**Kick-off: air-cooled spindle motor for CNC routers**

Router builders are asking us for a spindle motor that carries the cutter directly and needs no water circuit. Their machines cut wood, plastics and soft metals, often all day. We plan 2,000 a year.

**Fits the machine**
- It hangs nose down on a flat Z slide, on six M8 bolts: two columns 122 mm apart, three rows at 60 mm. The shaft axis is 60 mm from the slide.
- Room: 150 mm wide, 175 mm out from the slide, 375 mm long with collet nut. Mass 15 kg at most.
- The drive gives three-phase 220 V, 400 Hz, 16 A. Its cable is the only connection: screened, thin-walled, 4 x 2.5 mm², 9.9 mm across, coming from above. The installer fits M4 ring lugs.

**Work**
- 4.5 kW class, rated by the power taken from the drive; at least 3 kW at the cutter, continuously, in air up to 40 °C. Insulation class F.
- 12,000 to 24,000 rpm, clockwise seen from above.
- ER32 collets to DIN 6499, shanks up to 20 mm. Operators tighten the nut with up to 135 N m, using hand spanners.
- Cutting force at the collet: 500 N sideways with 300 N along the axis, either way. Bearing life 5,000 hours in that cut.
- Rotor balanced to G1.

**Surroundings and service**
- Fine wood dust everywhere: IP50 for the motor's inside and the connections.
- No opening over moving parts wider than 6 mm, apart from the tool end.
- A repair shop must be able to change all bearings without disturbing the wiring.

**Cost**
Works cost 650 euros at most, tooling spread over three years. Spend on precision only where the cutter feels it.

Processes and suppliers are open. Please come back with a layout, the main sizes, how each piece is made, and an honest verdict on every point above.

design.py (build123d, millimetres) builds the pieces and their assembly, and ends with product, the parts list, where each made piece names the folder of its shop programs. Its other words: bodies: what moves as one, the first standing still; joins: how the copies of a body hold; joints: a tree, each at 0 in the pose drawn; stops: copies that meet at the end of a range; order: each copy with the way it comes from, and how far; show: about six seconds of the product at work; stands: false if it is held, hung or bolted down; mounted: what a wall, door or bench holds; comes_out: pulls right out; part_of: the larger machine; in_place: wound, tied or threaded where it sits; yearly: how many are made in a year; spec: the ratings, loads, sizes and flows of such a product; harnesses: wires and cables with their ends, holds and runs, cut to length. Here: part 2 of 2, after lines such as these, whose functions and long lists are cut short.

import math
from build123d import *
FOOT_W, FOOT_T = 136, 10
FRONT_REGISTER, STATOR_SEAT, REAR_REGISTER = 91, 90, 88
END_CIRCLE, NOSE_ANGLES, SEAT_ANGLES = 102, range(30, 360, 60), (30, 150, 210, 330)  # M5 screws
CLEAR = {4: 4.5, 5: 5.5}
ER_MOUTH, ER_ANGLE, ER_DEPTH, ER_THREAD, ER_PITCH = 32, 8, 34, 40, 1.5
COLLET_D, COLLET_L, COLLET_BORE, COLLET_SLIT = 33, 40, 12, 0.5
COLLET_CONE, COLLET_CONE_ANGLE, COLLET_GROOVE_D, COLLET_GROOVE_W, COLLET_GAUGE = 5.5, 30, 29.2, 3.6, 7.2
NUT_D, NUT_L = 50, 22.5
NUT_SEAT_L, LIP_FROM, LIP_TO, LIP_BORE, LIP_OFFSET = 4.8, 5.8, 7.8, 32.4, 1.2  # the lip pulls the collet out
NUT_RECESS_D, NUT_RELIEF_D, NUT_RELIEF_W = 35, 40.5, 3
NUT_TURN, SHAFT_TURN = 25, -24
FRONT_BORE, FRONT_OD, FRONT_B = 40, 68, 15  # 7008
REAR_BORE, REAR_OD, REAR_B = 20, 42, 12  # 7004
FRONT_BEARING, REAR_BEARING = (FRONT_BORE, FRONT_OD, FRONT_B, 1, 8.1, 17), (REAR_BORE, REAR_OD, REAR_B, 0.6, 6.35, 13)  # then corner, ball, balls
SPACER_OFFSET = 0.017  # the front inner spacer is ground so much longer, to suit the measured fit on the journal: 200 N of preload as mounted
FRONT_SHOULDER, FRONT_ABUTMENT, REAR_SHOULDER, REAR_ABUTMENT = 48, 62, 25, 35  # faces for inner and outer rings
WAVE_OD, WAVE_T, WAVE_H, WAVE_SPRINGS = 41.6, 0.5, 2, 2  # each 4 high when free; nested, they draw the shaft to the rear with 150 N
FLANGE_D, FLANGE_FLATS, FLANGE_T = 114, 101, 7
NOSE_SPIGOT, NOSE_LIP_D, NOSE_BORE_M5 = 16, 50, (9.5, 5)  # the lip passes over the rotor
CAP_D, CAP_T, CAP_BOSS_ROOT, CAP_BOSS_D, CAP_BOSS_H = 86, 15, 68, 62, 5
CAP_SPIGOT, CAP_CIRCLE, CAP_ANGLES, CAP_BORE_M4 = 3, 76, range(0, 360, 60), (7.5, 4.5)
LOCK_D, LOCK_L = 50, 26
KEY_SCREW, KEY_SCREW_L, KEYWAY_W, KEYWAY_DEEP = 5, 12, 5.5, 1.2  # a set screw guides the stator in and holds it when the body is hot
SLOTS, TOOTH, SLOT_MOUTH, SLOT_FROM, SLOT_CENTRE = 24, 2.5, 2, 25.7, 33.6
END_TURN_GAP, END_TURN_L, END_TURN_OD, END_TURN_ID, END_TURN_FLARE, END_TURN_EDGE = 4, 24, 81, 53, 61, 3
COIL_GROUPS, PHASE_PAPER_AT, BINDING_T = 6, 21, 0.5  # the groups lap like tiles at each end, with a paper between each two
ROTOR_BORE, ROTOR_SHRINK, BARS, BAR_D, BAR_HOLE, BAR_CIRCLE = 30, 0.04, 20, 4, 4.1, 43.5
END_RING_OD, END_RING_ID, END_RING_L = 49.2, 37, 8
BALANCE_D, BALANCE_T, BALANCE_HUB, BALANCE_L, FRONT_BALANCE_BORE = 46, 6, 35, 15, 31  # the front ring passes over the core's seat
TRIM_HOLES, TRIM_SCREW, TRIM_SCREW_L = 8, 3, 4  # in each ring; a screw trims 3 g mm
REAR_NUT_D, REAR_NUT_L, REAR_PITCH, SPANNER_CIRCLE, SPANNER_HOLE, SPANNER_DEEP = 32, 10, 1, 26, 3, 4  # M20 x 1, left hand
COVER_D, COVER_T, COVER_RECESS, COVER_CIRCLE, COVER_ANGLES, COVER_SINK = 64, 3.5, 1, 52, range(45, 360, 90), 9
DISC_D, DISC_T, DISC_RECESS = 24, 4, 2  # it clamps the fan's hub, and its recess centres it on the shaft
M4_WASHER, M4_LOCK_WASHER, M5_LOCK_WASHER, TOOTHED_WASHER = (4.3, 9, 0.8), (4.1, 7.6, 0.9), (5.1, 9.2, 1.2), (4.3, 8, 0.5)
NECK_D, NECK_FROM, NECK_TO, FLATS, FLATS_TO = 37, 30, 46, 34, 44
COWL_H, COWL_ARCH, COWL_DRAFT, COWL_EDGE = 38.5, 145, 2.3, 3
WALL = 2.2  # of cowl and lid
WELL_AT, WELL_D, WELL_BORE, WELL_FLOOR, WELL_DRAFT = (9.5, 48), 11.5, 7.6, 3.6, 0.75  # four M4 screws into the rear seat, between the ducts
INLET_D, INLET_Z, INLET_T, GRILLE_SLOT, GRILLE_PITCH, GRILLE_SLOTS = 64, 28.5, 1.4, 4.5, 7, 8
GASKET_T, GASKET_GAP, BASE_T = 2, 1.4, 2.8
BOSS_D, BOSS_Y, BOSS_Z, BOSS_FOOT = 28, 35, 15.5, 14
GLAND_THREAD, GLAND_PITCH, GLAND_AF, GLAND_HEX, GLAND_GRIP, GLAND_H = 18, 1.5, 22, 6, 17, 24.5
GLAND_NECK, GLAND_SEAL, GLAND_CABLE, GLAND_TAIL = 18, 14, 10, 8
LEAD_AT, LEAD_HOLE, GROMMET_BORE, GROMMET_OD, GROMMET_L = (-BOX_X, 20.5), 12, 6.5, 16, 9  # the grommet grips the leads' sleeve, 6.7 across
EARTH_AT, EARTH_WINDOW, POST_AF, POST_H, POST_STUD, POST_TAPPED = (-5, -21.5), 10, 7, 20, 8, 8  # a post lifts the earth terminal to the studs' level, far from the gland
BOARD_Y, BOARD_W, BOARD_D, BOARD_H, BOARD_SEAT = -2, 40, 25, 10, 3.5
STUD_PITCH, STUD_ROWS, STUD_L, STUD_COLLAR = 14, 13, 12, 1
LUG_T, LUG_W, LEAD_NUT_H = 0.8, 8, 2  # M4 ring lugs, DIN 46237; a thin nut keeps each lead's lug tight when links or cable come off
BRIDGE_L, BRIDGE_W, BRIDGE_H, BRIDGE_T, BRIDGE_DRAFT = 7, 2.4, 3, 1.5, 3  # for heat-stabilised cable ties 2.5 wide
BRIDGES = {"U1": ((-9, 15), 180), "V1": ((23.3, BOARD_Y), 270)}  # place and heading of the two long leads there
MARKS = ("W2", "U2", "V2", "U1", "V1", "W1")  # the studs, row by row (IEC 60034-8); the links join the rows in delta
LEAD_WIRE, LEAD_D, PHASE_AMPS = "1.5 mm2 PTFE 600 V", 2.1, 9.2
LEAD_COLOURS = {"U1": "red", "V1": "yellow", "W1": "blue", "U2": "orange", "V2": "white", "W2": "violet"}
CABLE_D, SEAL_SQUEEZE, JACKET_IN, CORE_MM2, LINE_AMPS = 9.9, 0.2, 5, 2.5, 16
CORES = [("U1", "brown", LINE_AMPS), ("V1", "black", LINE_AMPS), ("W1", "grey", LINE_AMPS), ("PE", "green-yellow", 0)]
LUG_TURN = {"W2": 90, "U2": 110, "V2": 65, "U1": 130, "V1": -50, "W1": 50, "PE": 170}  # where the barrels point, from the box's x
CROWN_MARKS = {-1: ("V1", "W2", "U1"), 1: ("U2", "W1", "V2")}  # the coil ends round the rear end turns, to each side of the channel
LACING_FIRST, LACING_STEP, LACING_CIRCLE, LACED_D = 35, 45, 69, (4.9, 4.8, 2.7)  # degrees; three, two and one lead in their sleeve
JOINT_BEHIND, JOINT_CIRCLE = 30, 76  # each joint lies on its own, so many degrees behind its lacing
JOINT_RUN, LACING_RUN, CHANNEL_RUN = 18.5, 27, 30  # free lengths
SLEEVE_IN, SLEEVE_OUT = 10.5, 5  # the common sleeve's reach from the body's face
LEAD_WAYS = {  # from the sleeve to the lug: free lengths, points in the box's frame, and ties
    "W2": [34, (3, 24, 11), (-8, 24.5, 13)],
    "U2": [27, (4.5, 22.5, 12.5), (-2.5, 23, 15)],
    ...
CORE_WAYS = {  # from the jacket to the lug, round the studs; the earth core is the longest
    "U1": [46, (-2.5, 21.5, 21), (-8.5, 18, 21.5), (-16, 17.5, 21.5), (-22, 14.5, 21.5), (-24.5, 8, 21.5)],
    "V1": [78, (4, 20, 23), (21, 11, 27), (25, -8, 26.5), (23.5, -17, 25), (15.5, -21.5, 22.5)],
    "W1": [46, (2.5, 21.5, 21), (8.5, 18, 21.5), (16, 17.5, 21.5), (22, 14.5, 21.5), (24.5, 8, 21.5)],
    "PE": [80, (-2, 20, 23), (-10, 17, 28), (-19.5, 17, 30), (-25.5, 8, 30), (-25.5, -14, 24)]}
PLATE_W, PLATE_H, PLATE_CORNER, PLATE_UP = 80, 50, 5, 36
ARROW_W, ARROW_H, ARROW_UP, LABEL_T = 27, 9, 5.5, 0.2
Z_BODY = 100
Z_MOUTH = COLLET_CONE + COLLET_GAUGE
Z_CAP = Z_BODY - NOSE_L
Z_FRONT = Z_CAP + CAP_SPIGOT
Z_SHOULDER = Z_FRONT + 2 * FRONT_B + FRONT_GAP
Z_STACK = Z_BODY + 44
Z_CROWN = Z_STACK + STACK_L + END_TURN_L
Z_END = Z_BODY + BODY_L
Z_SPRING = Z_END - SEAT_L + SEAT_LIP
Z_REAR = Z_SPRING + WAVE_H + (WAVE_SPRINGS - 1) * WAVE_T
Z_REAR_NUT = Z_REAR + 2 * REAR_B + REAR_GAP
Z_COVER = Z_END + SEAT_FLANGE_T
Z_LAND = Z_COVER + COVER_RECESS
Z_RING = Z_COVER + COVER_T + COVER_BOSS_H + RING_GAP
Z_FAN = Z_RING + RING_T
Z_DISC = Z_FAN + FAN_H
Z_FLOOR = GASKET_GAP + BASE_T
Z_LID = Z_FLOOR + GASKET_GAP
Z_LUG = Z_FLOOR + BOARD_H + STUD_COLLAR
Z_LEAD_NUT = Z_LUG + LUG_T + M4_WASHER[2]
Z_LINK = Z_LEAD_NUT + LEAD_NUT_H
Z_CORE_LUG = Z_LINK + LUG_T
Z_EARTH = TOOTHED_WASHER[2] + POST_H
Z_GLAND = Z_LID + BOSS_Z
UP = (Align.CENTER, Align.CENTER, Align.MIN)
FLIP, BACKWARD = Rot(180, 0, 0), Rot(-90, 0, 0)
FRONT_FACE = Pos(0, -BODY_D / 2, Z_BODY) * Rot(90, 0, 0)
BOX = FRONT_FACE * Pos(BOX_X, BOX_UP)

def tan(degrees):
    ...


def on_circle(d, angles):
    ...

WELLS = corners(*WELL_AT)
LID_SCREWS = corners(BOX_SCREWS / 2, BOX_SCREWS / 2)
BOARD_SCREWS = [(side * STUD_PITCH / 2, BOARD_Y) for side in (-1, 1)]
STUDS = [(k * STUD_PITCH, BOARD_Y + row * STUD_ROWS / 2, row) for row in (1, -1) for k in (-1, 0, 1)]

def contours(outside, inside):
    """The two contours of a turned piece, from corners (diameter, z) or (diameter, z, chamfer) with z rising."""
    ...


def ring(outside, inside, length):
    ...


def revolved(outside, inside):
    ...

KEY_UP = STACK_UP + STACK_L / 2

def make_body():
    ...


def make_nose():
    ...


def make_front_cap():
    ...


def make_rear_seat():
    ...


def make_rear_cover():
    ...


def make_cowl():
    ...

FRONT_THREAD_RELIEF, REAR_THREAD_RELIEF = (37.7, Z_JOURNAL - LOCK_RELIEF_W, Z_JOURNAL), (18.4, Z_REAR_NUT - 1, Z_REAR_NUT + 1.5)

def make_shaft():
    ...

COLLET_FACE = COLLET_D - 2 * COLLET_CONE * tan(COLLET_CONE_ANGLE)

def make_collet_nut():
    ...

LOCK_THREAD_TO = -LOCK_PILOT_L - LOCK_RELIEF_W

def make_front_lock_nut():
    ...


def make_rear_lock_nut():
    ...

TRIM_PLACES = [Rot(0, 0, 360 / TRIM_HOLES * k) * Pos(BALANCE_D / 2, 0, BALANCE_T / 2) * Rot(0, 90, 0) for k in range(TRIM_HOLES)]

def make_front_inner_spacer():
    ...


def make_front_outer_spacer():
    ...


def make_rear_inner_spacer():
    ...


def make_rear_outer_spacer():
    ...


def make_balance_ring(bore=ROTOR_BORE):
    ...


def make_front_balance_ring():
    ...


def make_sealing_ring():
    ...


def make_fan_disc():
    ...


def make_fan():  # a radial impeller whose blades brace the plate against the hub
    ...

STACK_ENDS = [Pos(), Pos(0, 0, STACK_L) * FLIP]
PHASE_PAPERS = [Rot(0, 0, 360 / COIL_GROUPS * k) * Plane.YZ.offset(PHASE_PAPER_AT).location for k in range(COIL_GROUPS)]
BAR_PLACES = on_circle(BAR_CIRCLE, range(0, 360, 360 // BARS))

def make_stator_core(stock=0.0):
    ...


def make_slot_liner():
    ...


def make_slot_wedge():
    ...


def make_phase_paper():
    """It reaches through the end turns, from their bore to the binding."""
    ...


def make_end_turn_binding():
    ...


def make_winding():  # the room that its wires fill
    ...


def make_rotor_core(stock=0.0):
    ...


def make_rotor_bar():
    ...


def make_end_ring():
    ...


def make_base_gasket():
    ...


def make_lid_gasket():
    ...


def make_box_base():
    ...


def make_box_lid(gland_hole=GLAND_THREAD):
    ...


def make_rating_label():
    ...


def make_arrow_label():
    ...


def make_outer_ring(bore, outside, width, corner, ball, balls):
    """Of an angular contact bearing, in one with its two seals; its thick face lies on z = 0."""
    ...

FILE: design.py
def make_inner_ring(bore, outside, width, corner, ball, balls):
    """Its balls and cage are drawn in one with it."""
    mean = (bore + outside) / 2
    with BuildPart() as race:
        add(revolved(*contours([(mean - 0.6 * ball, 0), (mean - 0.6 * ball, width)], [(bore, 0, corner), (bore, width, corner)])))
        with Locations((0, 0, width / 2)):
            with BuildSketch(Plane.XZ):
                with Locations((mean / 2, width / 2)):
                    Rectangle(0.24 * ball, 0.72 * width)
            revolve(axis=Axis.Z)
            with PolarLocations(mean / 2, balls):
                Sphere(ball / 2)
    return race.part


def make_wave_spring():
    def wave(d):
        rise = (WAVE_H - WAVE_T) / 2
        angles = range(0, 360, 10)
        return Edge.make_spline([(*p, rise + rise * math.cos(math.radians(3 * a))) for p, a in zip(on_circle(d, angles), angles)], periodic=True)
    with BuildPart() as spring:
        extrude(Face.make_surface_from_curves(wave(REAR_ABUTMENT), wave(WAVE_OD)), amount=WAVE_T, dir=(0, 0, 1))
    return spring.part


def make_collet():
    groove_end = COLLET_CONE + COLLET_GROOVE_W
    taper = [(ER_MOUTH - 2 * (z - Z_MOUTH) * tan(ER_ANGLE), z) for z in (groove_end, COLLET_L)]
    with BuildPart() as collet:
        add(revolved([(COLLET_FACE, 0), (COLLET_D, COLLET_CONE), (COLLET_GROOVE_D, COLLET_CONE), (COLLET_GROOVE_D, groove_end), *taper],
                     [(COLLET_BORE, 0), (COLLET_BORE, COLLET_L)]))
        with Locations(*[Rot(0, 0, 30 * k) * Pos(0, 0, COLLET_CONE if k % 2 else -COLLET_CONE) for k in range(6)]):  # slit from both ends
            Box(2 * COLLET_D, COLLET_SLIT, COLLET_L, align=UP, mode=Mode.SUBTRACT)
    return collet.part


def hexagon(flats, start, end):
    with BuildPart() as prism:
        with BuildSketch(Plane.XY.offset(start)):
            RegularPolygon(flats / 2, 6, major_radius=False)
        extrude(amount=end - start)
    return prism.part


def make_cap_screw(d, length):
    """ISO 4762."""
    head = 1.5 * d + 1
    with BuildPart() as screw:
        add(revolved(*contours([(d, -length, 0.1 * d), (d, 0), (head, 0), (head, d, 0.1 * d)], [(0, -length), (0, d)])))
        add(hexagon(d - 1, 0.45 * d, d), mode=Mode.SUBTRACT)
    return screw.part


def make_cover_screw(d=4, length=12, head=8.96, socket=2.5):
    """ISO 10642."""
    with BuildPart() as screw:
        add(revolved(*contours([(d, -length, 0.1 * d), (d, (d - head) / 2), (head, 0)], [(0, -length), (0, 0)])))
        add(hexagon(socket, -1.8, 0), mode=Mode.SUBTRACT)
    return screw.part


def make_fan_screw(d=5, length=16, head=9.5, high=2.75, socket=3):
    """ISO 7380."""
    with BuildPart() as screw:
        with BuildSketch(Plane.XZ):
            with BuildLine():
                shank = Polyline((0.4 * head / 2, high), (0, high), (0, -length), (0.4 * d, -length), (d / 2, 0.1 * d - length), (d / 2, 0), (head / 2, 0), (head / 2, 0.4))
                RadiusArc(shank @ 1, shank @ 0, -d)
            make_face()
        revolve(axis=Axis.Z)
        add(hexagon(socket, high - 2, high), mode=Mode.SUBTRACT)
    return screw.part


def make_set_screw(d, length):
    """ISO 4026."""
    with BuildPart() as screw:
        add(revolved(*contours([(d, -length, 0.12 * d), (d, 0)], [(0, -length), (0, 0)])))
        add(hexagon(d / 2, -0.39 * length, 0), mode=Mode.SUBTRACT)
    return screw.part


def make_earth_post():
    with BuildPart() as post:
        add(hexagon(POST_AF, 0, POST_H))
        Cylinder(2, POST_STUD, align=(Align.CENTER, Align.CENTER, Align.MAX))
        with Locations((0, 0, POST_H)):
            Hole(2, POST_TAPPED)
    return post.part


def make_washer(bore, outside, thick):
    return revolved(*ring(outside, bore, thick))


def make_terminal_nut(d=4, flats=7, high=3.2):
    """ISO 4032, or the thin ISO 4035."""
    with BuildPart() as nut:
        add(hexagon(flats, 0, high))
        Hole(d / 2)
    return nut.part


def make_terminal_board():
    with BuildPart() as board:
        with BuildSketch():
            with Locations((0, BOARD_Y)):
                RectangleRounded(BOARD_W, BOARD_D, 3)
        extrude(amount=BOARD_H)
        with Locations(*[(x, y, BOARD_H) for x, y in BOARD_SCREWS]):
            CounterBoreHole(CLEAR[4] / 2, CAP_BORE_M4[0] / 2, BOARD_H - BOARD_SEAT)
        with Locations(*[(x, y, BOARD_H) for x, y, row in STUDS]):
            Hole(2, BOARD_H / 2)
    return board.part


def make_terminal_stud():
    foot = -STUD_COLLAR - BOARD_H / 2
    return revolved([(4, foot), (4, -STUD_COLLAR), (LUG_W, -STUD_COLLAR), (LUG_W, 0), (4, 0), (4, STUD_L)], [(0, foot), (0, STUD_L)])


def make_terminal_link():
    with BuildPart() as link:
        with BuildSketch():
            SlotCenterToCenter(STUD_ROWS, LUG_W, rotation=90)
            with GridLocations(0, STUD_ROWS, 1, 2):
                Circle(CLEAR[4] / 2, mode=Mode.SUBTRACT)
        extrude(amount=LUG_T)
    return link.part


def make_grommet():
    """It lines the lead hole; the box's base holds its flange down."""
    return revolved(*contours([(LEAD_HOLE, -GROMMET_L, 0.6), (LEAD_HOLE, 0), (GROMMET_OD, 0), (GROMMET_OD, GASKET_GAP)],
                              [(GROMMET_BORE, -GROMMET_L, 0.4), (GROMMET_BORE, GASKET_GAP, 0.4)]))


def make_gland_body():
    with BuildPart() as body:
        add(hexagon(GLAND_AF, 1, GLAND_HEX))
        add(revolved([(GLAND_THREAD, -GLAND_TAIL), (GLAND_THREAD, 0), (GLAND_AF, 0), (GLAND_AF, 1), (GLAND_NECK, 1), (GLAND_NECK, GLAND_GRIP)], [(0, -GLAND_TAIL), (0, GLAND_GRIP)]))
        with Locations((0, 0, GLAND_GRIP)):
            CounterBoreHole(GLAND_CABLE / 2 + 0.5, GLAND_SEAL / 2, GLAND_GRIP - GLAND_HEX)
    return body.part


GLAND_CONE = [(GLAND_SEAL, GLAND_GRIP + 1), (GLAND_CABLE + 1, GLAND_H - 1.5)]


def make_gland_seal():
    """As the cap closes it on the cable's jacket."""
    bore = CABLE_D - SEAL_SQUEEZE
    return revolved([(GLAND_SEAL, GLAND_HEX), *GLAND_CONE], [(bore, GLAND_HEX), (bore, GLAND_CONE[-1][1])])


def make_gland_cap():  # its thread on the body is left out
    low = GLAND_HEX + 1.5
    with BuildPart() as cap:
        Cylinder(GLAND_AF / 2 - 0.5, GLAND_H, align=UP)
        fillet(cap.edges().group_by(Axis.Z)[-1], 4)
        split(bisect_by=Plane.XY.offset(low))
        with BuildSketch(Plane.XY.offset(low)):  # a hexagon with ribbed flats
            RegularPolygon(GLAND_AF / 2, 6, major_radius=False)
            with PolarLocations(GLAND_AF / 2, 6, 30):
                with GridLocations(0, 1.4, 1, 8):
                    Rectangle(0.6, 0.6, mode=Mode.SUBTRACT)
        extrude(amount=GLAND_GRIP - low)
        add(revolved([(GLAND_NECK, 0), (GLAND_NECK, GLAND_GRIP + 1), *GLAND_CONE, (GLAND_CONE[-1][0], GLAND_H)], [(0, 0), (0, GLAND_H)]), mode=Mode.SUBTRACT)
    return cap.part


if __name__ == "__main__":
    front_outer, front_inner = make_outer_ring(*FRONT_BEARING), make_inner_ring(*FRONT_BEARING)
    rear_outer, rear_inner = make_outer_ring(*REAR_BEARING), make_inner_ring(*REAR_BEARING)
    front_pair = [Pos(0, 0, Z_FRONT + FRONT_B) * FLIP, Pos(0, 0, Z_SHOULDER - FRONT_B)]  # back to back
    preload_shift = Pos(0, 0, -SPACER_OFFSET)
    rear_pair = [Pos(0, 0, Z_REAR), Pos(0, 0, Z_REAR_NUT - REAR_B)]  # in tandem, thick faces toward the springs
    slots = [Pos(0, 0, Z_STACK) * Rot(0, 0, 360 / SLOTS * k) for k in range(SLOTS)]
    ends = [Pos(0, 0, Z_STACK) * end for end in STACK_ENDS]
    front_balance, rear_balance = [end * Pos(0, 0, -BALANCE_L) for end in ends]
    liner, wedge, paper, bar = make_slot_liner(), make_slot_wedge(), make_phase_paper(), make_rotor_bar()
    stud, link, washer, nut = make_terminal_stud(), make_terminal_link(), make_washer(*M4_WASHER), make_terminal_nut()
    stud_tops = [BOX * Pos(x, y, Z_CORE_LUG + (LUG_T if row < 0 else 0)) for x, y, row in STUDS]  # on the cable's lugs, or on the links
    earth_top = BOX * Pos(*EARTH_AT, Z_EARTH + LUG_T)
    on_washer, on_lock_washer = Pos(0, 0, M4_WASHER[2]), Pos(0, 0, M4_WASHER[2] + M4_LOCK_WASHER[2])
    squeeze = (GASKET_GAP - GASKET_T) / 2
    gland = BOX * Pos(0, BOSS_Y, Z_GLAND) * BACKWARD * Rot(0, 0, 25)
    assembly = Compound(children=[
        Pos(0, 0, Z_BODY) * make_body(),  # Body-1
        Pos(0, 0, Z_STACK) * make_stator_core(),  # Stator core-1
        Pos(0, STATOR_SEAT / 2 - KEYWAY_DEEP + KEY_SCREW_L, Z_BODY + KEY_UP) * BACKWARD * make_set_screw(KEY_SCREW, KEY_SCREW_L),  # Stator screw-1
        *[place * liner for place in slots],  # Slot liner
        *[place * wedge for place in slots],  # Slot wedge
        Pos(0, 0, Z_STACK) * make_winding(),  # Winding-1
        *[end * place * paper for end in ends for place in PHASE_PAPERS],  # Phase paper
        *[end * Pos(0, 0, -END_TURN_L) * make_end_turn_binding() for end in ends],  # End turn binding
        Rot(0, 0, SHAFT_TURN) * make_shaft(),  # Shaft-1
        Pos(0, 0, Z_STACK) * make_rotor_core(),  # Rotor core-1
        *[Pos(*p, Z_STACK - END_RING_L) * bar for p in BAR_PLACES],  # Rotor bar
        *[end * Pos(0, 0, -END_RING_L) * make_end_ring() for end in ends],  # End ring
        front_balance * make_front_balance_ring(),  # Front balance ring-1
        rear_balance * make_balance_ring(),  # Balance ring-1
        *[place * TRIM_PLACES[0] * make_set_screw(TRIM_SCREW, TRIM_SCREW_L) for place in (front_balance, rear_balance)],  # Trim screw
        Pos(0, 0, Z_BODY) * make_nose(),  # Nose-1
        *[Pos(*p, Z_BODY - FLANGE_T + NOSE_BORE_M5[1]) * FLIP * make_cap_screw(5, 12) for p in on_circle(END_CIRCLE, NOSE_ANGLES)],  # Nose screw
        *[place * front_outer for place in front_pair],  # Front bearing outer ring
        *[shift * place * front_inner for shift, place in zip((preload_shift, Pos()), front_pair)],  # Front bearing inner ring
        preload_shift * Pos(0, 0, Z_FRONT + FRONT_B) * make_front_inner_spacer(),  # Front inner spacer-1
        Pos(0, 0, Z_FRONT + FRONT_B) * make_front_outer_spacer(),  # Front outer spacer-1
        preload_shift * Pos(0, 0, Z_FRONT) * make_front_lock_nut(),  # Front lock nut-1
        Pos(0, 0, Z_CAP) * make_front_cap(),  # Front cap-1
        *[Pos(*p, Z_CAP - CAP_T + CAP_BORE_M4[1]) * FLIP * make_cap_screw(4, 16) for p in on_circle(CAP_CIRCLE, CAP_ANGLES)],  # Cap screw
        Pos(0, 0, Z_END) * make_rear_seat(),  # Rear seat-1
        *[Pos(*p, Z_COVER) * make_cap_screw(5, 16) for p in on_circle(END_CIRCLE, SEAT_ANGLES)],  # Seat screw
        *[place * rear_outer for place in rear_pair],  # Rear bearing outer ring
        *[place * rear_inner for place in rear_pair],  # Rear bearing inner ring
        Pos(0, 0, Z_REAR + REAR_B) * make_rear_inner_spacer(),  # Rear inner spacer-1
        Pos(0, 0, Z_REAR + REAR_B) * make_rear_outer_spacer(),  # Rear outer spacer-1
        Pos(0, 0, Z_REAR_NUT) * make_rear_lock_nut(),  # Rear lock nut-1
        *[Pos(0, 0, Z_SPRING + k * WAVE_T) * make_wave_spring() for k in range(WAVE_SPRINGS)],  # Wave spring
        Pos(0, 0, Z_COVER) * make_rear_cover(),  # Rear cover-1
        *[Pos(*p, Z_COVER + COVER_T) * make_cover_screw() for p in on_circle(COVER_CIRCLE, COVER_ANGLES)],  # Cover screw
        Pos(0, 0, Z_RING) * make_sealing_ring(),  # Sealing ring-1
        Pos(0, 0, Z_FAN) * Rot(0, 0, SHAFT_TURN) * make_fan(),  # Fan-1
        Pos(0, 0, Z_DISC) * make_fan_disc(),  # Fan disc-1
        Pos(0, 0, Z_DISC + DISC_T) * make_washer(*M5_LOCK_WASHER),  # Spring lock washer-1
        Pos(0, 0, Z_DISC + DISC_T + M5_LOCK_WASHER[2]) * make_fan_screw(),  # Fan screw-1
        Pos(0, 0, Z_END) * make_cowl(),  # Cowl-1
        *[Pos(*p, Z_COVER + WELL_FLOOR) * make_cap_screw(4, 8) for p in WELLS],  # Cowl screw
        BOX * Pos(0, 0, squeeze) * make_base_gasket(),  # Base gasket-1
        BOX * Pos(0, 0, GASKET_GAP) * make_box_base(),  # Box base-1
        BOX * Pos(LEAD_AT) * make_grommet(),  # Grommet-1
        BOX * Pos(0, 0, Z_FLOOR) * make_terminal_board(),  # Terminal board-1
        *[BOX * Pos(*p, Z_FLOOR + BOARD_SEAT) * make_cap_screw(4, 16) for p in BOARD_SCREWS],  # Board screw
        *[BOX * Pos(x, y, Z_LUG) * stud for x, y, row in STUDS],  # Terminal stud
        *[BOX * Pos(x, y, Z_LUG + LUG_T) * washer for x, y, row in STUDS],  # Lead washer
        *[BOX * Pos(x, y, Z_LEAD_NUT) * make_terminal_nut(high=LEAD_NUT_H) for x, y, row in STUDS],  # Lead nut
        *[BOX * Pos(x, BOARD_Y, Z_LINK) * link for x, y, row in STUDS[:3]],  # Terminal link
        *[top * washer for top in stud_tops],  # Terminal washer
        *[top * on_washer * make_washer(*M4_LOCK_WASHER) for top in stud_tops],  # Terminal lock washer
        *[top * on_lock_washer * nut for top in stud_tops],  # Terminal nut
        BOX * Pos(EARTH_AT) * make_washer(*TOOTHED_WASHER),  # Earth toothed washer-1
        BOX * Pos(*EARTH_AT, TOOTHED_WASHER[2]) * make_earth_post(),  # Earth post-1
        earth_top * washer,  # Earth washer-1
        earth_top * on_washer * make_washer(*M4_LOCK_WASHER),  # Earth lock washer-1
        earth_top * on_lock_washer * make_cap_screw(4, 8),  # Earth screw-1
        BOX * Pos(0, 0, Z_FLOOR + squeeze) * make_lid_gasket(),  # Lid gasket-1
        BOX * Pos(0, 0, Z_LID) * make_box_lid(),  # Box lid-1
        *[BOX * Pos(*p, Z_LID + WALL) * washer for p in LID_SCREWS],  # Lid washer
        *[BOX * Pos(*p, Z_LID + WALL + M4_WASHER[2]) * make_cap_screw(4, 16) for p in LID_SCREWS],  # Lid screw
        gland * make_gland_body(),  # Gland body-1
        gland * make_gland_seal(),  # Gland seal-1
        gland * make_gland_cap(),  # Gland cap-1
        FRONT_FACE * Pos(0, PLATE_UP) * make_rating_label(),  # Rating label-1
        FRONT_FACE * Pos(0, ARROW_UP) * make_arrow_label(),  # Arrow label-1
        Rot(0, 0, NUT_TURN) * make_collet_nut(),  # Collet nut-1
        Rot(0, 0, NUT_TURN) * make_collet(),  # Collet-1
    ])


def made(name, material, finish, **more):
    return {name: {"folder": name.lower().replace(" ", "_"), "material": material, "finish": finish, **more}}


def bought(name, unit, material, finish, grams, **more):
    return {name: {"bought": unit, "material": material, "finish": finish, "grams": grams, **more}}


def thread(male, d, pitch, start, end):
    return {"male": male, "d": d, "pitch": pitch, "from": [0, 0, start], "to": [0, 0, end]}


def copies(name, count):
    return [f"{name}-{k + 1}" for k in range(count)]


def put(names, way, travel):
    return {"put": [names] if isinstance(names, str) else names, "from": way, "travel": travel}


def bearing(end, k):
    return [f"{end} bearing outer ring-{k}", f"{end} bearing inner ring-{k}"]


ABOVE, BELOW, AHEAD, BEHIND, RIGHT = [0, 0, 1], [0, 0, -1], [0, -1, 0], [0, 1, 0], [1, 0, 0]
FRONT_UNIT = "angular contact bearing 7008 2RZ, 40 x 68 x 15, 15 deg, P4, ceramic balls, sealed, greased, matched for light preload 65 N, 26000 rpm"
REAR_UNIT = "angular contact bearing 7004 2RZ, 20 x 42 x 12, 15 deg, P4, sealed, greased, matched for tandem, 40000 rpm"
LOCK_WASHER_UNIT = "spring lock washer M4, DIN 127 B, 4.1 x 7.6 x 0.9"
BOARD_UNIT = "motor terminal board 40 x 25, six M4 studs, 500 V 25 A"
GLAND_UNIT = "cable gland M18 x 1.5, cable 5 to 10 mm, nylon, ribbed cap"
PAPERS = copies("Phase paper", 2 * COIL_GROUPS)
NUT_OFF = round(360 * (NUT_L - Z_MOUTH) / ER_PITCH)


def in_box(x, y, z):
    return [round(v, 2) for v in (BOX * Pos(x, y, z)).position]


def across_box(heading):
    (x, y), = on_circle(2, [heading])
    return [x, 0, y]


def on_crown(turn, circle, d):
    """Where wires of this diameter lie on the rear end turns, so far round from the channel, and their way toward it."""
    place, = on_circle(circle, [turn - 90])
    way, = on_circle(2, [turn - 180 if turn > 0 else turn])
    return [*place, Z_CROWN + d / 2], [*way, 0]


def lug(mark, z):
    """A ring lug in a printed sleeve; it is crimped on after its wire has been threaded."""
    on, place = ("Earth post-1", EARTH_AT) if mark == "PE" else (f"Terminal stud-{MARKS.index(mark) + 1}", STUDS[MARKS.index(mark)][:2])
    return {"on": on, "by": "ring M4", "at": in_box(*place, z), "out": across_box(LUG_TURN[mark]), "row": AHEAD, "fitted_in_place": True, "keyed": f"marked {mark}"}


def led(start, ways):
    return [[start, *[in_box(*step) if isinstance(step, tuple) else step for step in way], mark] for mark, way in ways.items()]


def stator_leads():
    """Fused to the coil ends, sleeved in glass braid, and laced to the rear end turns with glass tape before the stator is impregnated."""
    ends = {mark: {**lug(mark, Z_LUG), "after": "Board screw-2"} for mark in MARKS}
    holds = {"gather": {"at": in_box(*LEAD_AT, -SLEEVE_IN), "along": AHEAD},
             "grommet": {"by": "Grommet-1", "at": in_box(*LEAD_AT, -GROMMET_L / 2), "along": AHEAD, "after": "Grommet-1"},
             "spread": {"at": in_box(*LEAD_AT, SLEEVE_OUT), "along": AHEAD}}
    for mark, (place, heading) in BRIDGES.items():
        holds[f"{mark} tie"] = {"tie": "Box base-1", "at": in_box(*place, Z_FLOOR + BRIDGE_H + LEAD_D / 2), "along": across_box(heading), "after": "Box base-1"}
    sleeved = [["gather", SLEEVE_IN - GROMMET_L / 2, "grommet", SLEEVE_OUT + GROMMET_L / 2, "spread"]]
    for side, marks in CROWN_MARKS.items():
        onward = [CHANNEL_RUN, "gather"]
        for k, mark in enumerate(marks):
            turn = LACING_FIRST + k * LACING_STEP
            at, way = on_crown(side * (turn + JOINT_BEHIND), JOINT_CIRCLE, LACED_D[-1])
            ends[f"{mark} coil"] = {"on": "Winding-1", "by": "weld", "at": at, "out": way}  # the sleeve goes on over the joint, which is drawn bare
            at, way = on_crown(side * turn, LACING_CIRCLE, LACED_D[k])
            holds[f"{mark} lacing"] = {"by": "tape", "on": "Winding-1", "at": at, "along": way}
            sleeved.append([f"{mark} coil", JOINT_RUN, f"{mark} lacing", *onward])
            onward = [LACING_RUN, f"{mark} lacing"]
    wires = [[mark, f"{mark} coil.1", f"{mark}.1", f"{LEAD_WIRE} {colour}", PHASE_AMPS] for mark, colour in LEAD_COLOURS.items()]
    return {"name": "Stator leads", "after": "End turn binding-2", "ends": ends, "holds": holds, "wires": wires,
            "runs": [*[{"via": via, "cover": "white sleeve"} for via in sleeved], *led("spread", LEAD_WAYS)]}

def drive_cable():
    """The machine's own, from the gland's mouth inward, as the installer fits it; its screen is earthed at the drive and ends with the jacket."""
    grip = (GLAND_HEX + GLAND_CONE[-1][1]) / 2
    return {"name": "Drive cable", "after": "Lid gasket-1",
            "ends": {"drive": {"by": "open", "at": in_box(0, BOSS_Y + GLAND_H, Z_GLAND), "out": BELOW},
                     "jacket": {"by": "strip", "at": in_box(0, BOSS_Y - JACKET_IN, Z_GLAND), "along": BELOW},
                     **{mark: lug(mark, Z_EARTH if mark == "PE" else Z_CORE_LUG) for mark in CORE_WAYS}},
            "holds": {"gland": {"by": "Gland seal-1", "at": in_box(0, BOSS_Y + grip, Z_GLAND), "along": BELOW, "after": "Lid screw-4"}},
            "runs": [["drive", GLAND_H - grip, "gland", grip + JACKET_IN, "jacket"], *[{"via": via, "dressed": True} for via in led("jacket", CORE_WAYS)]],
            "cables": [{"kind": f"4x{CORE_MM2} screened cable", "d": CABLE_D, "from": "drive", "to": "jacket",
                        "cores": [[mark, mark, mark, colour, amps] for mark, colour, amps in CORES]}],
            "wires": [[mark, f"jacket.{mark}", f"{mark}.1", f"{CORE_MM2} mm2 thin wall flex {colour}", amps] for mark, colour, amps in CORES]}


product = {
    "name": "Air-cooled router spindle, 4.5 kW, ER32",
    "yearly": 2000,
    "pieces": {
        **made("Body", "aluminium 6063-T6", "#dcdde0 anodised aluminium"),
        **made("Stator core", "electrical steel M270-35A", "dark steel"),
        **made("Slot liner", "aramid paper", "white plastic"),
        **made("Slot wedge", "aramid paper", "#d9c9a0 plastic"),
        **made("Winding", "copper winding", "copper"),
        **made("Phase paper", "aramid paper", "white plastic"),
        **made("End turn binding", "insulation winding", "#d9c9a0 plastic"),  # glass tape
        **made("Shaft", "alloy steel 42CrMo4", "ground steel", threads=[
            thread(True, ER_THREAD, ER_PITCH, Z_MOUTH, NECK_FROM), thread(True, ER_THREAD, ER_PITCH, NECK_TO, FRONT_THREAD_RELIEF[1]),
            thread(True, REAR_BORE, REAR_PITCH, REAR_THREAD_RELIEF[2], Z_LAND)]),  # cut left-handed
        **made("Rotor core", "electrical steel M270-35A", "dark steel"),
        **made("Rotor bar", "copper ETP", "copper"),
        **made("End ring", "copper ETP", "copper"),
        **made("Front balance ring", "steel C45", "steel"),
        **made("Balance ring", "steel C45", "steel"),
        **made("Nose", "steel C45", "nickel"),
        **made("Front cap", "steel C45", "nickel"),
        **made("Front inner spacer", "steel C45", "ground steel"),
        **made("Front outer spacer", "steel C45", "ground steel"),
        **made("Front lock nut", "steel C45", "nickel", threads=[thread(False, ER_THREAD, ER_PITCH, -LOCK_L, LOCK_THREAD_TO)]),
        **made("Rear seat", "steel C45", "blackened steel"),
        **made("Rear inner spacer", "steel C45", "ground steel"),
        **made("Rear outer spacer", "steel C45", "ground steel"),
        **made("Rear lock nut", "steel C45", "blackened steel", threads=[thread(False, REAR_BORE, REAR_PITCH, 0, REAR_NUT_L)]),  # cut left-handed
        **made("Rear cover", "steel C45", "blackened steel"),
        **made("Sealing ring", "steel C45", "blackened steel"),
        **made("Fan", "PA6-GF30", "black plastic"),
        **made("Fan disc", "steel C45", "blackened steel"),
        **made("Cowl", "PA6-GF30", "#202124 plastic"),
        **made("Base gasket", "foam", "black rubber"),  # closed-cell EPDM sponge
        **made("Box base", "PA6-GF30 V0", "#242528 plastic"),
        **made("Lid gasket", "foam", "black rubber"),  # closed-cell EPDM sponge
        **made("Box lid", "PA6-GF30 V0", "#242528 plastic"),
        **made("Rating label", "PET", "#18191b plastic"),
        **made("Arrow label", "PET", "#c9b820 plastic"),
        **made("Collet nut", "alloy steel 42CrMo4", "blackened steel", threads=[thread(False, ER_THREAD, ER_PITCH, LIP_TO + NUT_RELIEF_W, NUT_L)]),
        **bought("Collet", "ER32 collet 12 mm, DIN 6499 B", "spring steel", "ground steel", 150),
        **bought("Front bearing outer ring", FRONT_UNIT, "bearing steel 100Cr6", "ground steel", 86),
        **bought("Front bearing inner ring", FRONT_UNIT, "bearing steel 100Cr6", "ground steel", 85),
        **bought("Rear bearing outer ring", REAR_UNIT, "bearing steel 100Cr6", "ground steel", 31),
        **bought("Rear bearing inner ring", REAR_UNIT, "bearing steel 100Cr6", "ground steel", 36),
        **bought("Wave spring", "wave spring washer for bearing 6004, 41.6 x 35 x 0.5, 75 N", "spring steel", "bright steel", 1.6, flexible=True),
        **bought("Spring lock washer", "spring lock washer M5, DIN 127 B, 5.1 x 9.2 x 1.2", "spring steel", "zinc steel", 0.4),
        **bought("Terminal lock washer", LOCK_WASHER_UNIT, "spring steel", "zinc steel", 0.2),
        **bought("Earth lock washer", LOCK_WASHER_UNIT, "spring steel", "zinc steel", 0.2),
        **bought("Earth post", "male-female hexagon standoff M4 x 20 + 8, 7 across flats, brass, nickel plated", "brass", "nickel", 7.2,
                 threads=[thread(True, 4, 0.7, 0, -POST_STUD), thread(False, 4, 0.7, POST_H, POST_H - POST_TAPPED)]),
        **bought("Earth toothed washer", "serrated lock washer M4, DIN 6798 A, 4.3 x 8 x 0.5", "spring steel", "zinc steel", 0.15),  # it bites through the anodising
        **bought("Grommet", "flanged sleeve grommet for a 12 mm hole, 12 x 6.5 x 9, silicone, 180 C", "silicone", "black rubber", 1),
        **bought("Terminal board", BOARD_UNIT, "bakelite", "#4a2c1c plastic", 13),
        **bought("Terminal stud", BOARD_UNIT, "brass", "brass", 2, threads=[thread(True, 4, 0.7, 0, STUD_L)]),
        **bought("Terminal link", "delta link for M4 motor terminal board", "brass", "brass", 0.8),
        **bought("Gland body", GLAND_UNIT, "pa6", "#242528 plastic", 6, threads=[thread(True, GLAND_THREAD, GLAND_PITCH, 0, -GLAND_TAIL)]),
        **bought("Gland seal", GLAND_UNIT, "rubber", "black rubber", 2),
        **bought("Gland cap", GLAND_UNIT, "pa6", "#242528 plastic", 4),
        "Stator screw": {"bought": "ISO4026 M5x12"},
        "Trim screw": {"bought": "ISO4026 M3x4"},  # as many as each rotor needs; one is drawn in each ring
        "Nose screw": {"bought": "ISO4762 M5x12"},
        "Cap screw": {"bought": "ISO4762 M4x16"},
        "Seat screw": {"bought": "ISO4762 M5x16"},
        "Cover screw": {"bought": "ISO10642 M4x12"},
        "Fan screw": {"bought": "ISO7380 M5x16"},  # tightened to 2 N m
        "Cowl screw": {"bought": "ISO4762 M4x8", "finish": "blackened steel"},
        "Board screw": {"bought": "ISO4762 M4x16"},
        "Lid screw": {"bought": "ISO4762 M4x16", "finish": "blackened steel"},
        "Lid washer": {"bought": "ISO7089 M4", "finish": "blackened steel"},
        "Earth screw": {"bought": "ISO4762 M4x8", "finish": "zinc steel"},
        "Earth washer": {"bought": "ISO7089 M4"},
        "Lead washer": {"bought": "ISO7089 M4", "finish": "brass"},  # solid brass, as are the next three
        "Lead nut": {"bought": "ISO4035 M4", "finish": "brass"},
        "Terminal washer": {"bought": "ISO7089 M4", "finish": "brass"},
        "Terminal nut": {"bought": "ISO4032 M4", "finish": "brass"},
    },
    "bodies": {
        "frame": ["Body-1"],  # the rear outer rings and their spacer slide some tenths in it as the motor warms
        "rotor": ["Shaft-1", "Rotor core-1", *copies("Rotor bar", BARS), *copies("End ring", 2), "Front balance ring-1", "Balance ring-1", *copies("Trim screw", 2),
                  *copies("Front bearing inner ring", 2), "Front inner spacer-1", "Front lock nut-1", *copies("Rear bearing inner ring", 2), "Rear inner spacer-1",
                  "Rear lock nut-1", "Sealing ring-1", "Fan-1", "Fan disc-1", "Spring lock washer-1", "Fan screw-1"],
        "nut": ["Collet nut-1", "Collet-1"],  # the nut turns on the collet once that grips the taper
    },
    "joins": [
        ["Stator core-1", "Body-1", "press"],  # shrunk into the heated body
        *[[name, "Stator core-1", "glue"] for name in copies("Slot liner", SLOTS)],  # these and the next hold by the impregnating varnish
        *[[name, "Winding-1", "glue"] for name in copies("Slot liner", SLOTS) + copies("Slot wedge", SLOTS) + PAPERS + copies("End turn binding", 2)],
        *[[name, end_ring, "solder"] for name in copies("Rotor bar", BARS) for end_ring in copies("End ring", 2)],  # silver-brazed, one ring at a time
        *[[name, "Rotor core-1", "glue"] for name in copies("Rotor bar", BARS)],  # the brazed rotor is impregnated: resin fills the play round the bars
        *[[name, "Shaft-1", "press"] for name in ("Rotor core-1", "Front balance ring-1", "Balance ring-1")],  # shrunk on hot
        ["Fan-1", "Shaft-1", "press"],
        ["Fan screw-1", "Shaft-1", "glue"],  # threadlocker, which the lock nuts and all screws but the earth terminal's get too
        ["Collet-1", "Collet nut-1", "snap"],
        ["Rating label-1", "Body-1", "glue"],
        ["Arrow label-1", "Body-1", "glue"],
    ],
    "joints": [
        {"name": "spindle", "type": "hinge", "on": "frame", "moves": "rotor", "at": [0, 0, Z_FRONT], "axis": BELOW},
        {"name": "collet nut", "type": "screw", "on": "rotor", "moves": "nut", "at": [0, 0, Z_MOUTH], "axis": BELOW, "pitch": ER_PITCH, "range": [0, NUT_OFF], "comes_out": True},
    ],
    "stops": [{"joint": "collet nut", "at": 0, "between": ["Collet-1", "Shaft-1"]}],  # on a 12 shank; on one of 11 the collet closes and the nut goes 4.4 further
    "harnesses": [stator_leads(), drive_cable()],
    "order": [
        {"put": ["Body-1"]}, put("Stator screw-1", BEHIND, 20),
        {"group": "stator", "steps": [  # the inserter pushes the wedges in with the coils
            {"put": ["Stator core-1"]}, put(copies("Slot liner", SLOTS), ABOVE, 115), put(copies("Slot wedge", SLOTS), ABOVE, 115),
            {"put": ["Winding-1"], "in_place": "wound"}, put(PAPERS[:COIL_GROUPS], BELOW, 25), put(PAPERS[COIL_GROUPS:], ABOVE, 25),
            {"put": copies("End turn binding", 2), "in_place": "wound"}]},
        put("@stator", BELOW, 175),  # its leads lie folded in its bore; from the open fan end they are then led out through the lead hole
        put("Grommet-1", AHEAD, 20),
        {"group": "rotor", "steps": [{"put": ["Rotor core-1"]}, put(copies("Rotor bar", BARS), ABOVE, 115), put("End ring-1", BELOW, 12), put("End ring-2", ABOVE, 12)]},
        {"group": "cartridge", "steps": [
            {"put": ["Shaft-1"]}, put("Front balance ring-1", ABOVE, 205), put("@rotor", ABOVE, 200), put("Balance ring-1", ABOVE, 90),
            put(bearing("Front", 2), BELOW, 105), put(["Front inner spacer-1", "Front outer spacer-1"], BELOW, 90),
            put(bearing("Front", 1), BELOW, 80), put("Front lock nut-1", BELOW, 65),
            put(copies("Trim screw", 2), RIGHT, 8),  # the built-up rotor is balanced to G1 in its two rings, with the tail's pieces on and marked
            put("Nose-1", ABOVE, 265), put("Front cap-1", BELOW, 65), put(copies("Cap screw", 6), BELOW, 30)]},
        put("@cartridge", BELOW, 235), put(copies("Nose screw", 6), BELOW, 50),
        put("Rear seat-1", ABOVE, 70), put(copies("Seat screw", 4), ABOVE, 25), *[put(name, ABOVE, 70) for name in copies("Wave spring", WAVE_SPRINGS)],
        put(bearing("Rear", 1), ABOVE, 65), put(["Rear inner spacer-1", "Rear outer spacer-1"], ABOVE, 55), put(bearing("Rear", 2), ABOVE, 50),
        put("Rear lock nut-1", ABOVE, 40),
        put("Rear cover-1", ABOVE, 35), put(copies("Cover screw", 4), ABOVE, 20),
        put("Sealing ring-1", ABOVE, 25), put("Fan-1", ABOVE, 20), put("Fan disc-1", ABOVE, 10), put("Spring lock washer-1", ABOVE, 10), put("Fan screw-1", ABOVE, 20),
        put("Cowl-1", ABOVE, 40), put(copies("Cowl screw", 4), ABOVE, 50),
        put("Base gasket-1", AHEAD, 10), put("Box base-1", AHEAD, 10), put("Earth toothed washer-1", AHEAD, 15), put("Earth post-1", AHEAD, 20),
        put(["Terminal board-1", *copies("Terminal stud", 6)], AHEAD, 15), put(copies("Board screw", 2), AHEAD, 35),
        *[put(copies(name, count), AHEAD, 15) for name, count in (("Lead washer", 6), ("Lead nut", 6), ("Terminal link", 3))],
        put("Lid gasket-1", AHEAD, 30),
        *[put(f"Earth {name}-1", AHEAD, 15) for name in ("washer", "lock washer", "screw")],
        *[put(copies(f"Terminal {name}", 6), AHEAD, 15) for name in ("washer", "lock washer", "nut")],
        {"group": "lid", "steps": [{"put": ["Box lid-1"]}, put(["Gland body-1", "Gland seal-1", "Gland cap-1"], ABOVE, 15)]},
        put("@lid", AHEAD, 35),  # it slides down the cable with its gland loose; the cap is tightened last
        put(copies("Lid washer", 4), AHEAD, 50), put(copies("Lid screw", 4), AHEAD, 50),
        put(["Rating label-1", "Arrow label-1"], AHEAD, 5),
        {"group": "chuck", "steps": [{"put": ["Collet nut-1"]}, put("Collet-1", ABOVE, 25)]}, put("@chuck", BELOW, 32),
    ],
    "show": [{"move": {"collet nut": 1260}, "seconds": 1.2}, {"move": {"collet nut": 0}, "seconds": 1.2}, {"move": {"spindle": 2160}, "seconds": 3.6, "steady": True}],
    "stands": False,
    "mounted": ["Body-1"],
    "part_of": "CNC router",  # it brings six M8 bolts, the drive cable with a clamp for it on the Z slide, and the drive with its fuses and overload trip
    "spec": {
        "volts": 220, "watts": 4500, "ip": 50, "size": [FOOT_W, None, Z_END + COWL_H], "grams": 13000,
        "mates": [["Shaft-1", "ER32 chuck"], ["Collet nut-1", "ER32 nut"], ["Collet-1", "ER32 collet"],
                  ["Shaft-1", "shaft seat 7008"], ["Nose-1", "housing seat 7008"], ["Shaft-1", "shaft seat 7004"], ["Rear seat-1", "housing seat 7004"]],
        "loads": [{"on": "Collet-1", "newtons": 500, "way": [1, 0, 0], "at": [0, 0, 0]}, {"on": "Collet-1", "newtons": 300, "way": ABOVE, "at": [0, 0, 0]},
                  {"joint": "spindle", "newton_metres": 1.79}, {"joint": "collet nut", "newton_metres": 135}],
        "flows": [{"of": "air", "bar": 0.02, "in": [GRILLE_PITCH / 2, 7, Z_END + COWL_H - 1], "out": [35, 49, Z_BODY + 2], "bore": 4}],
    },
}
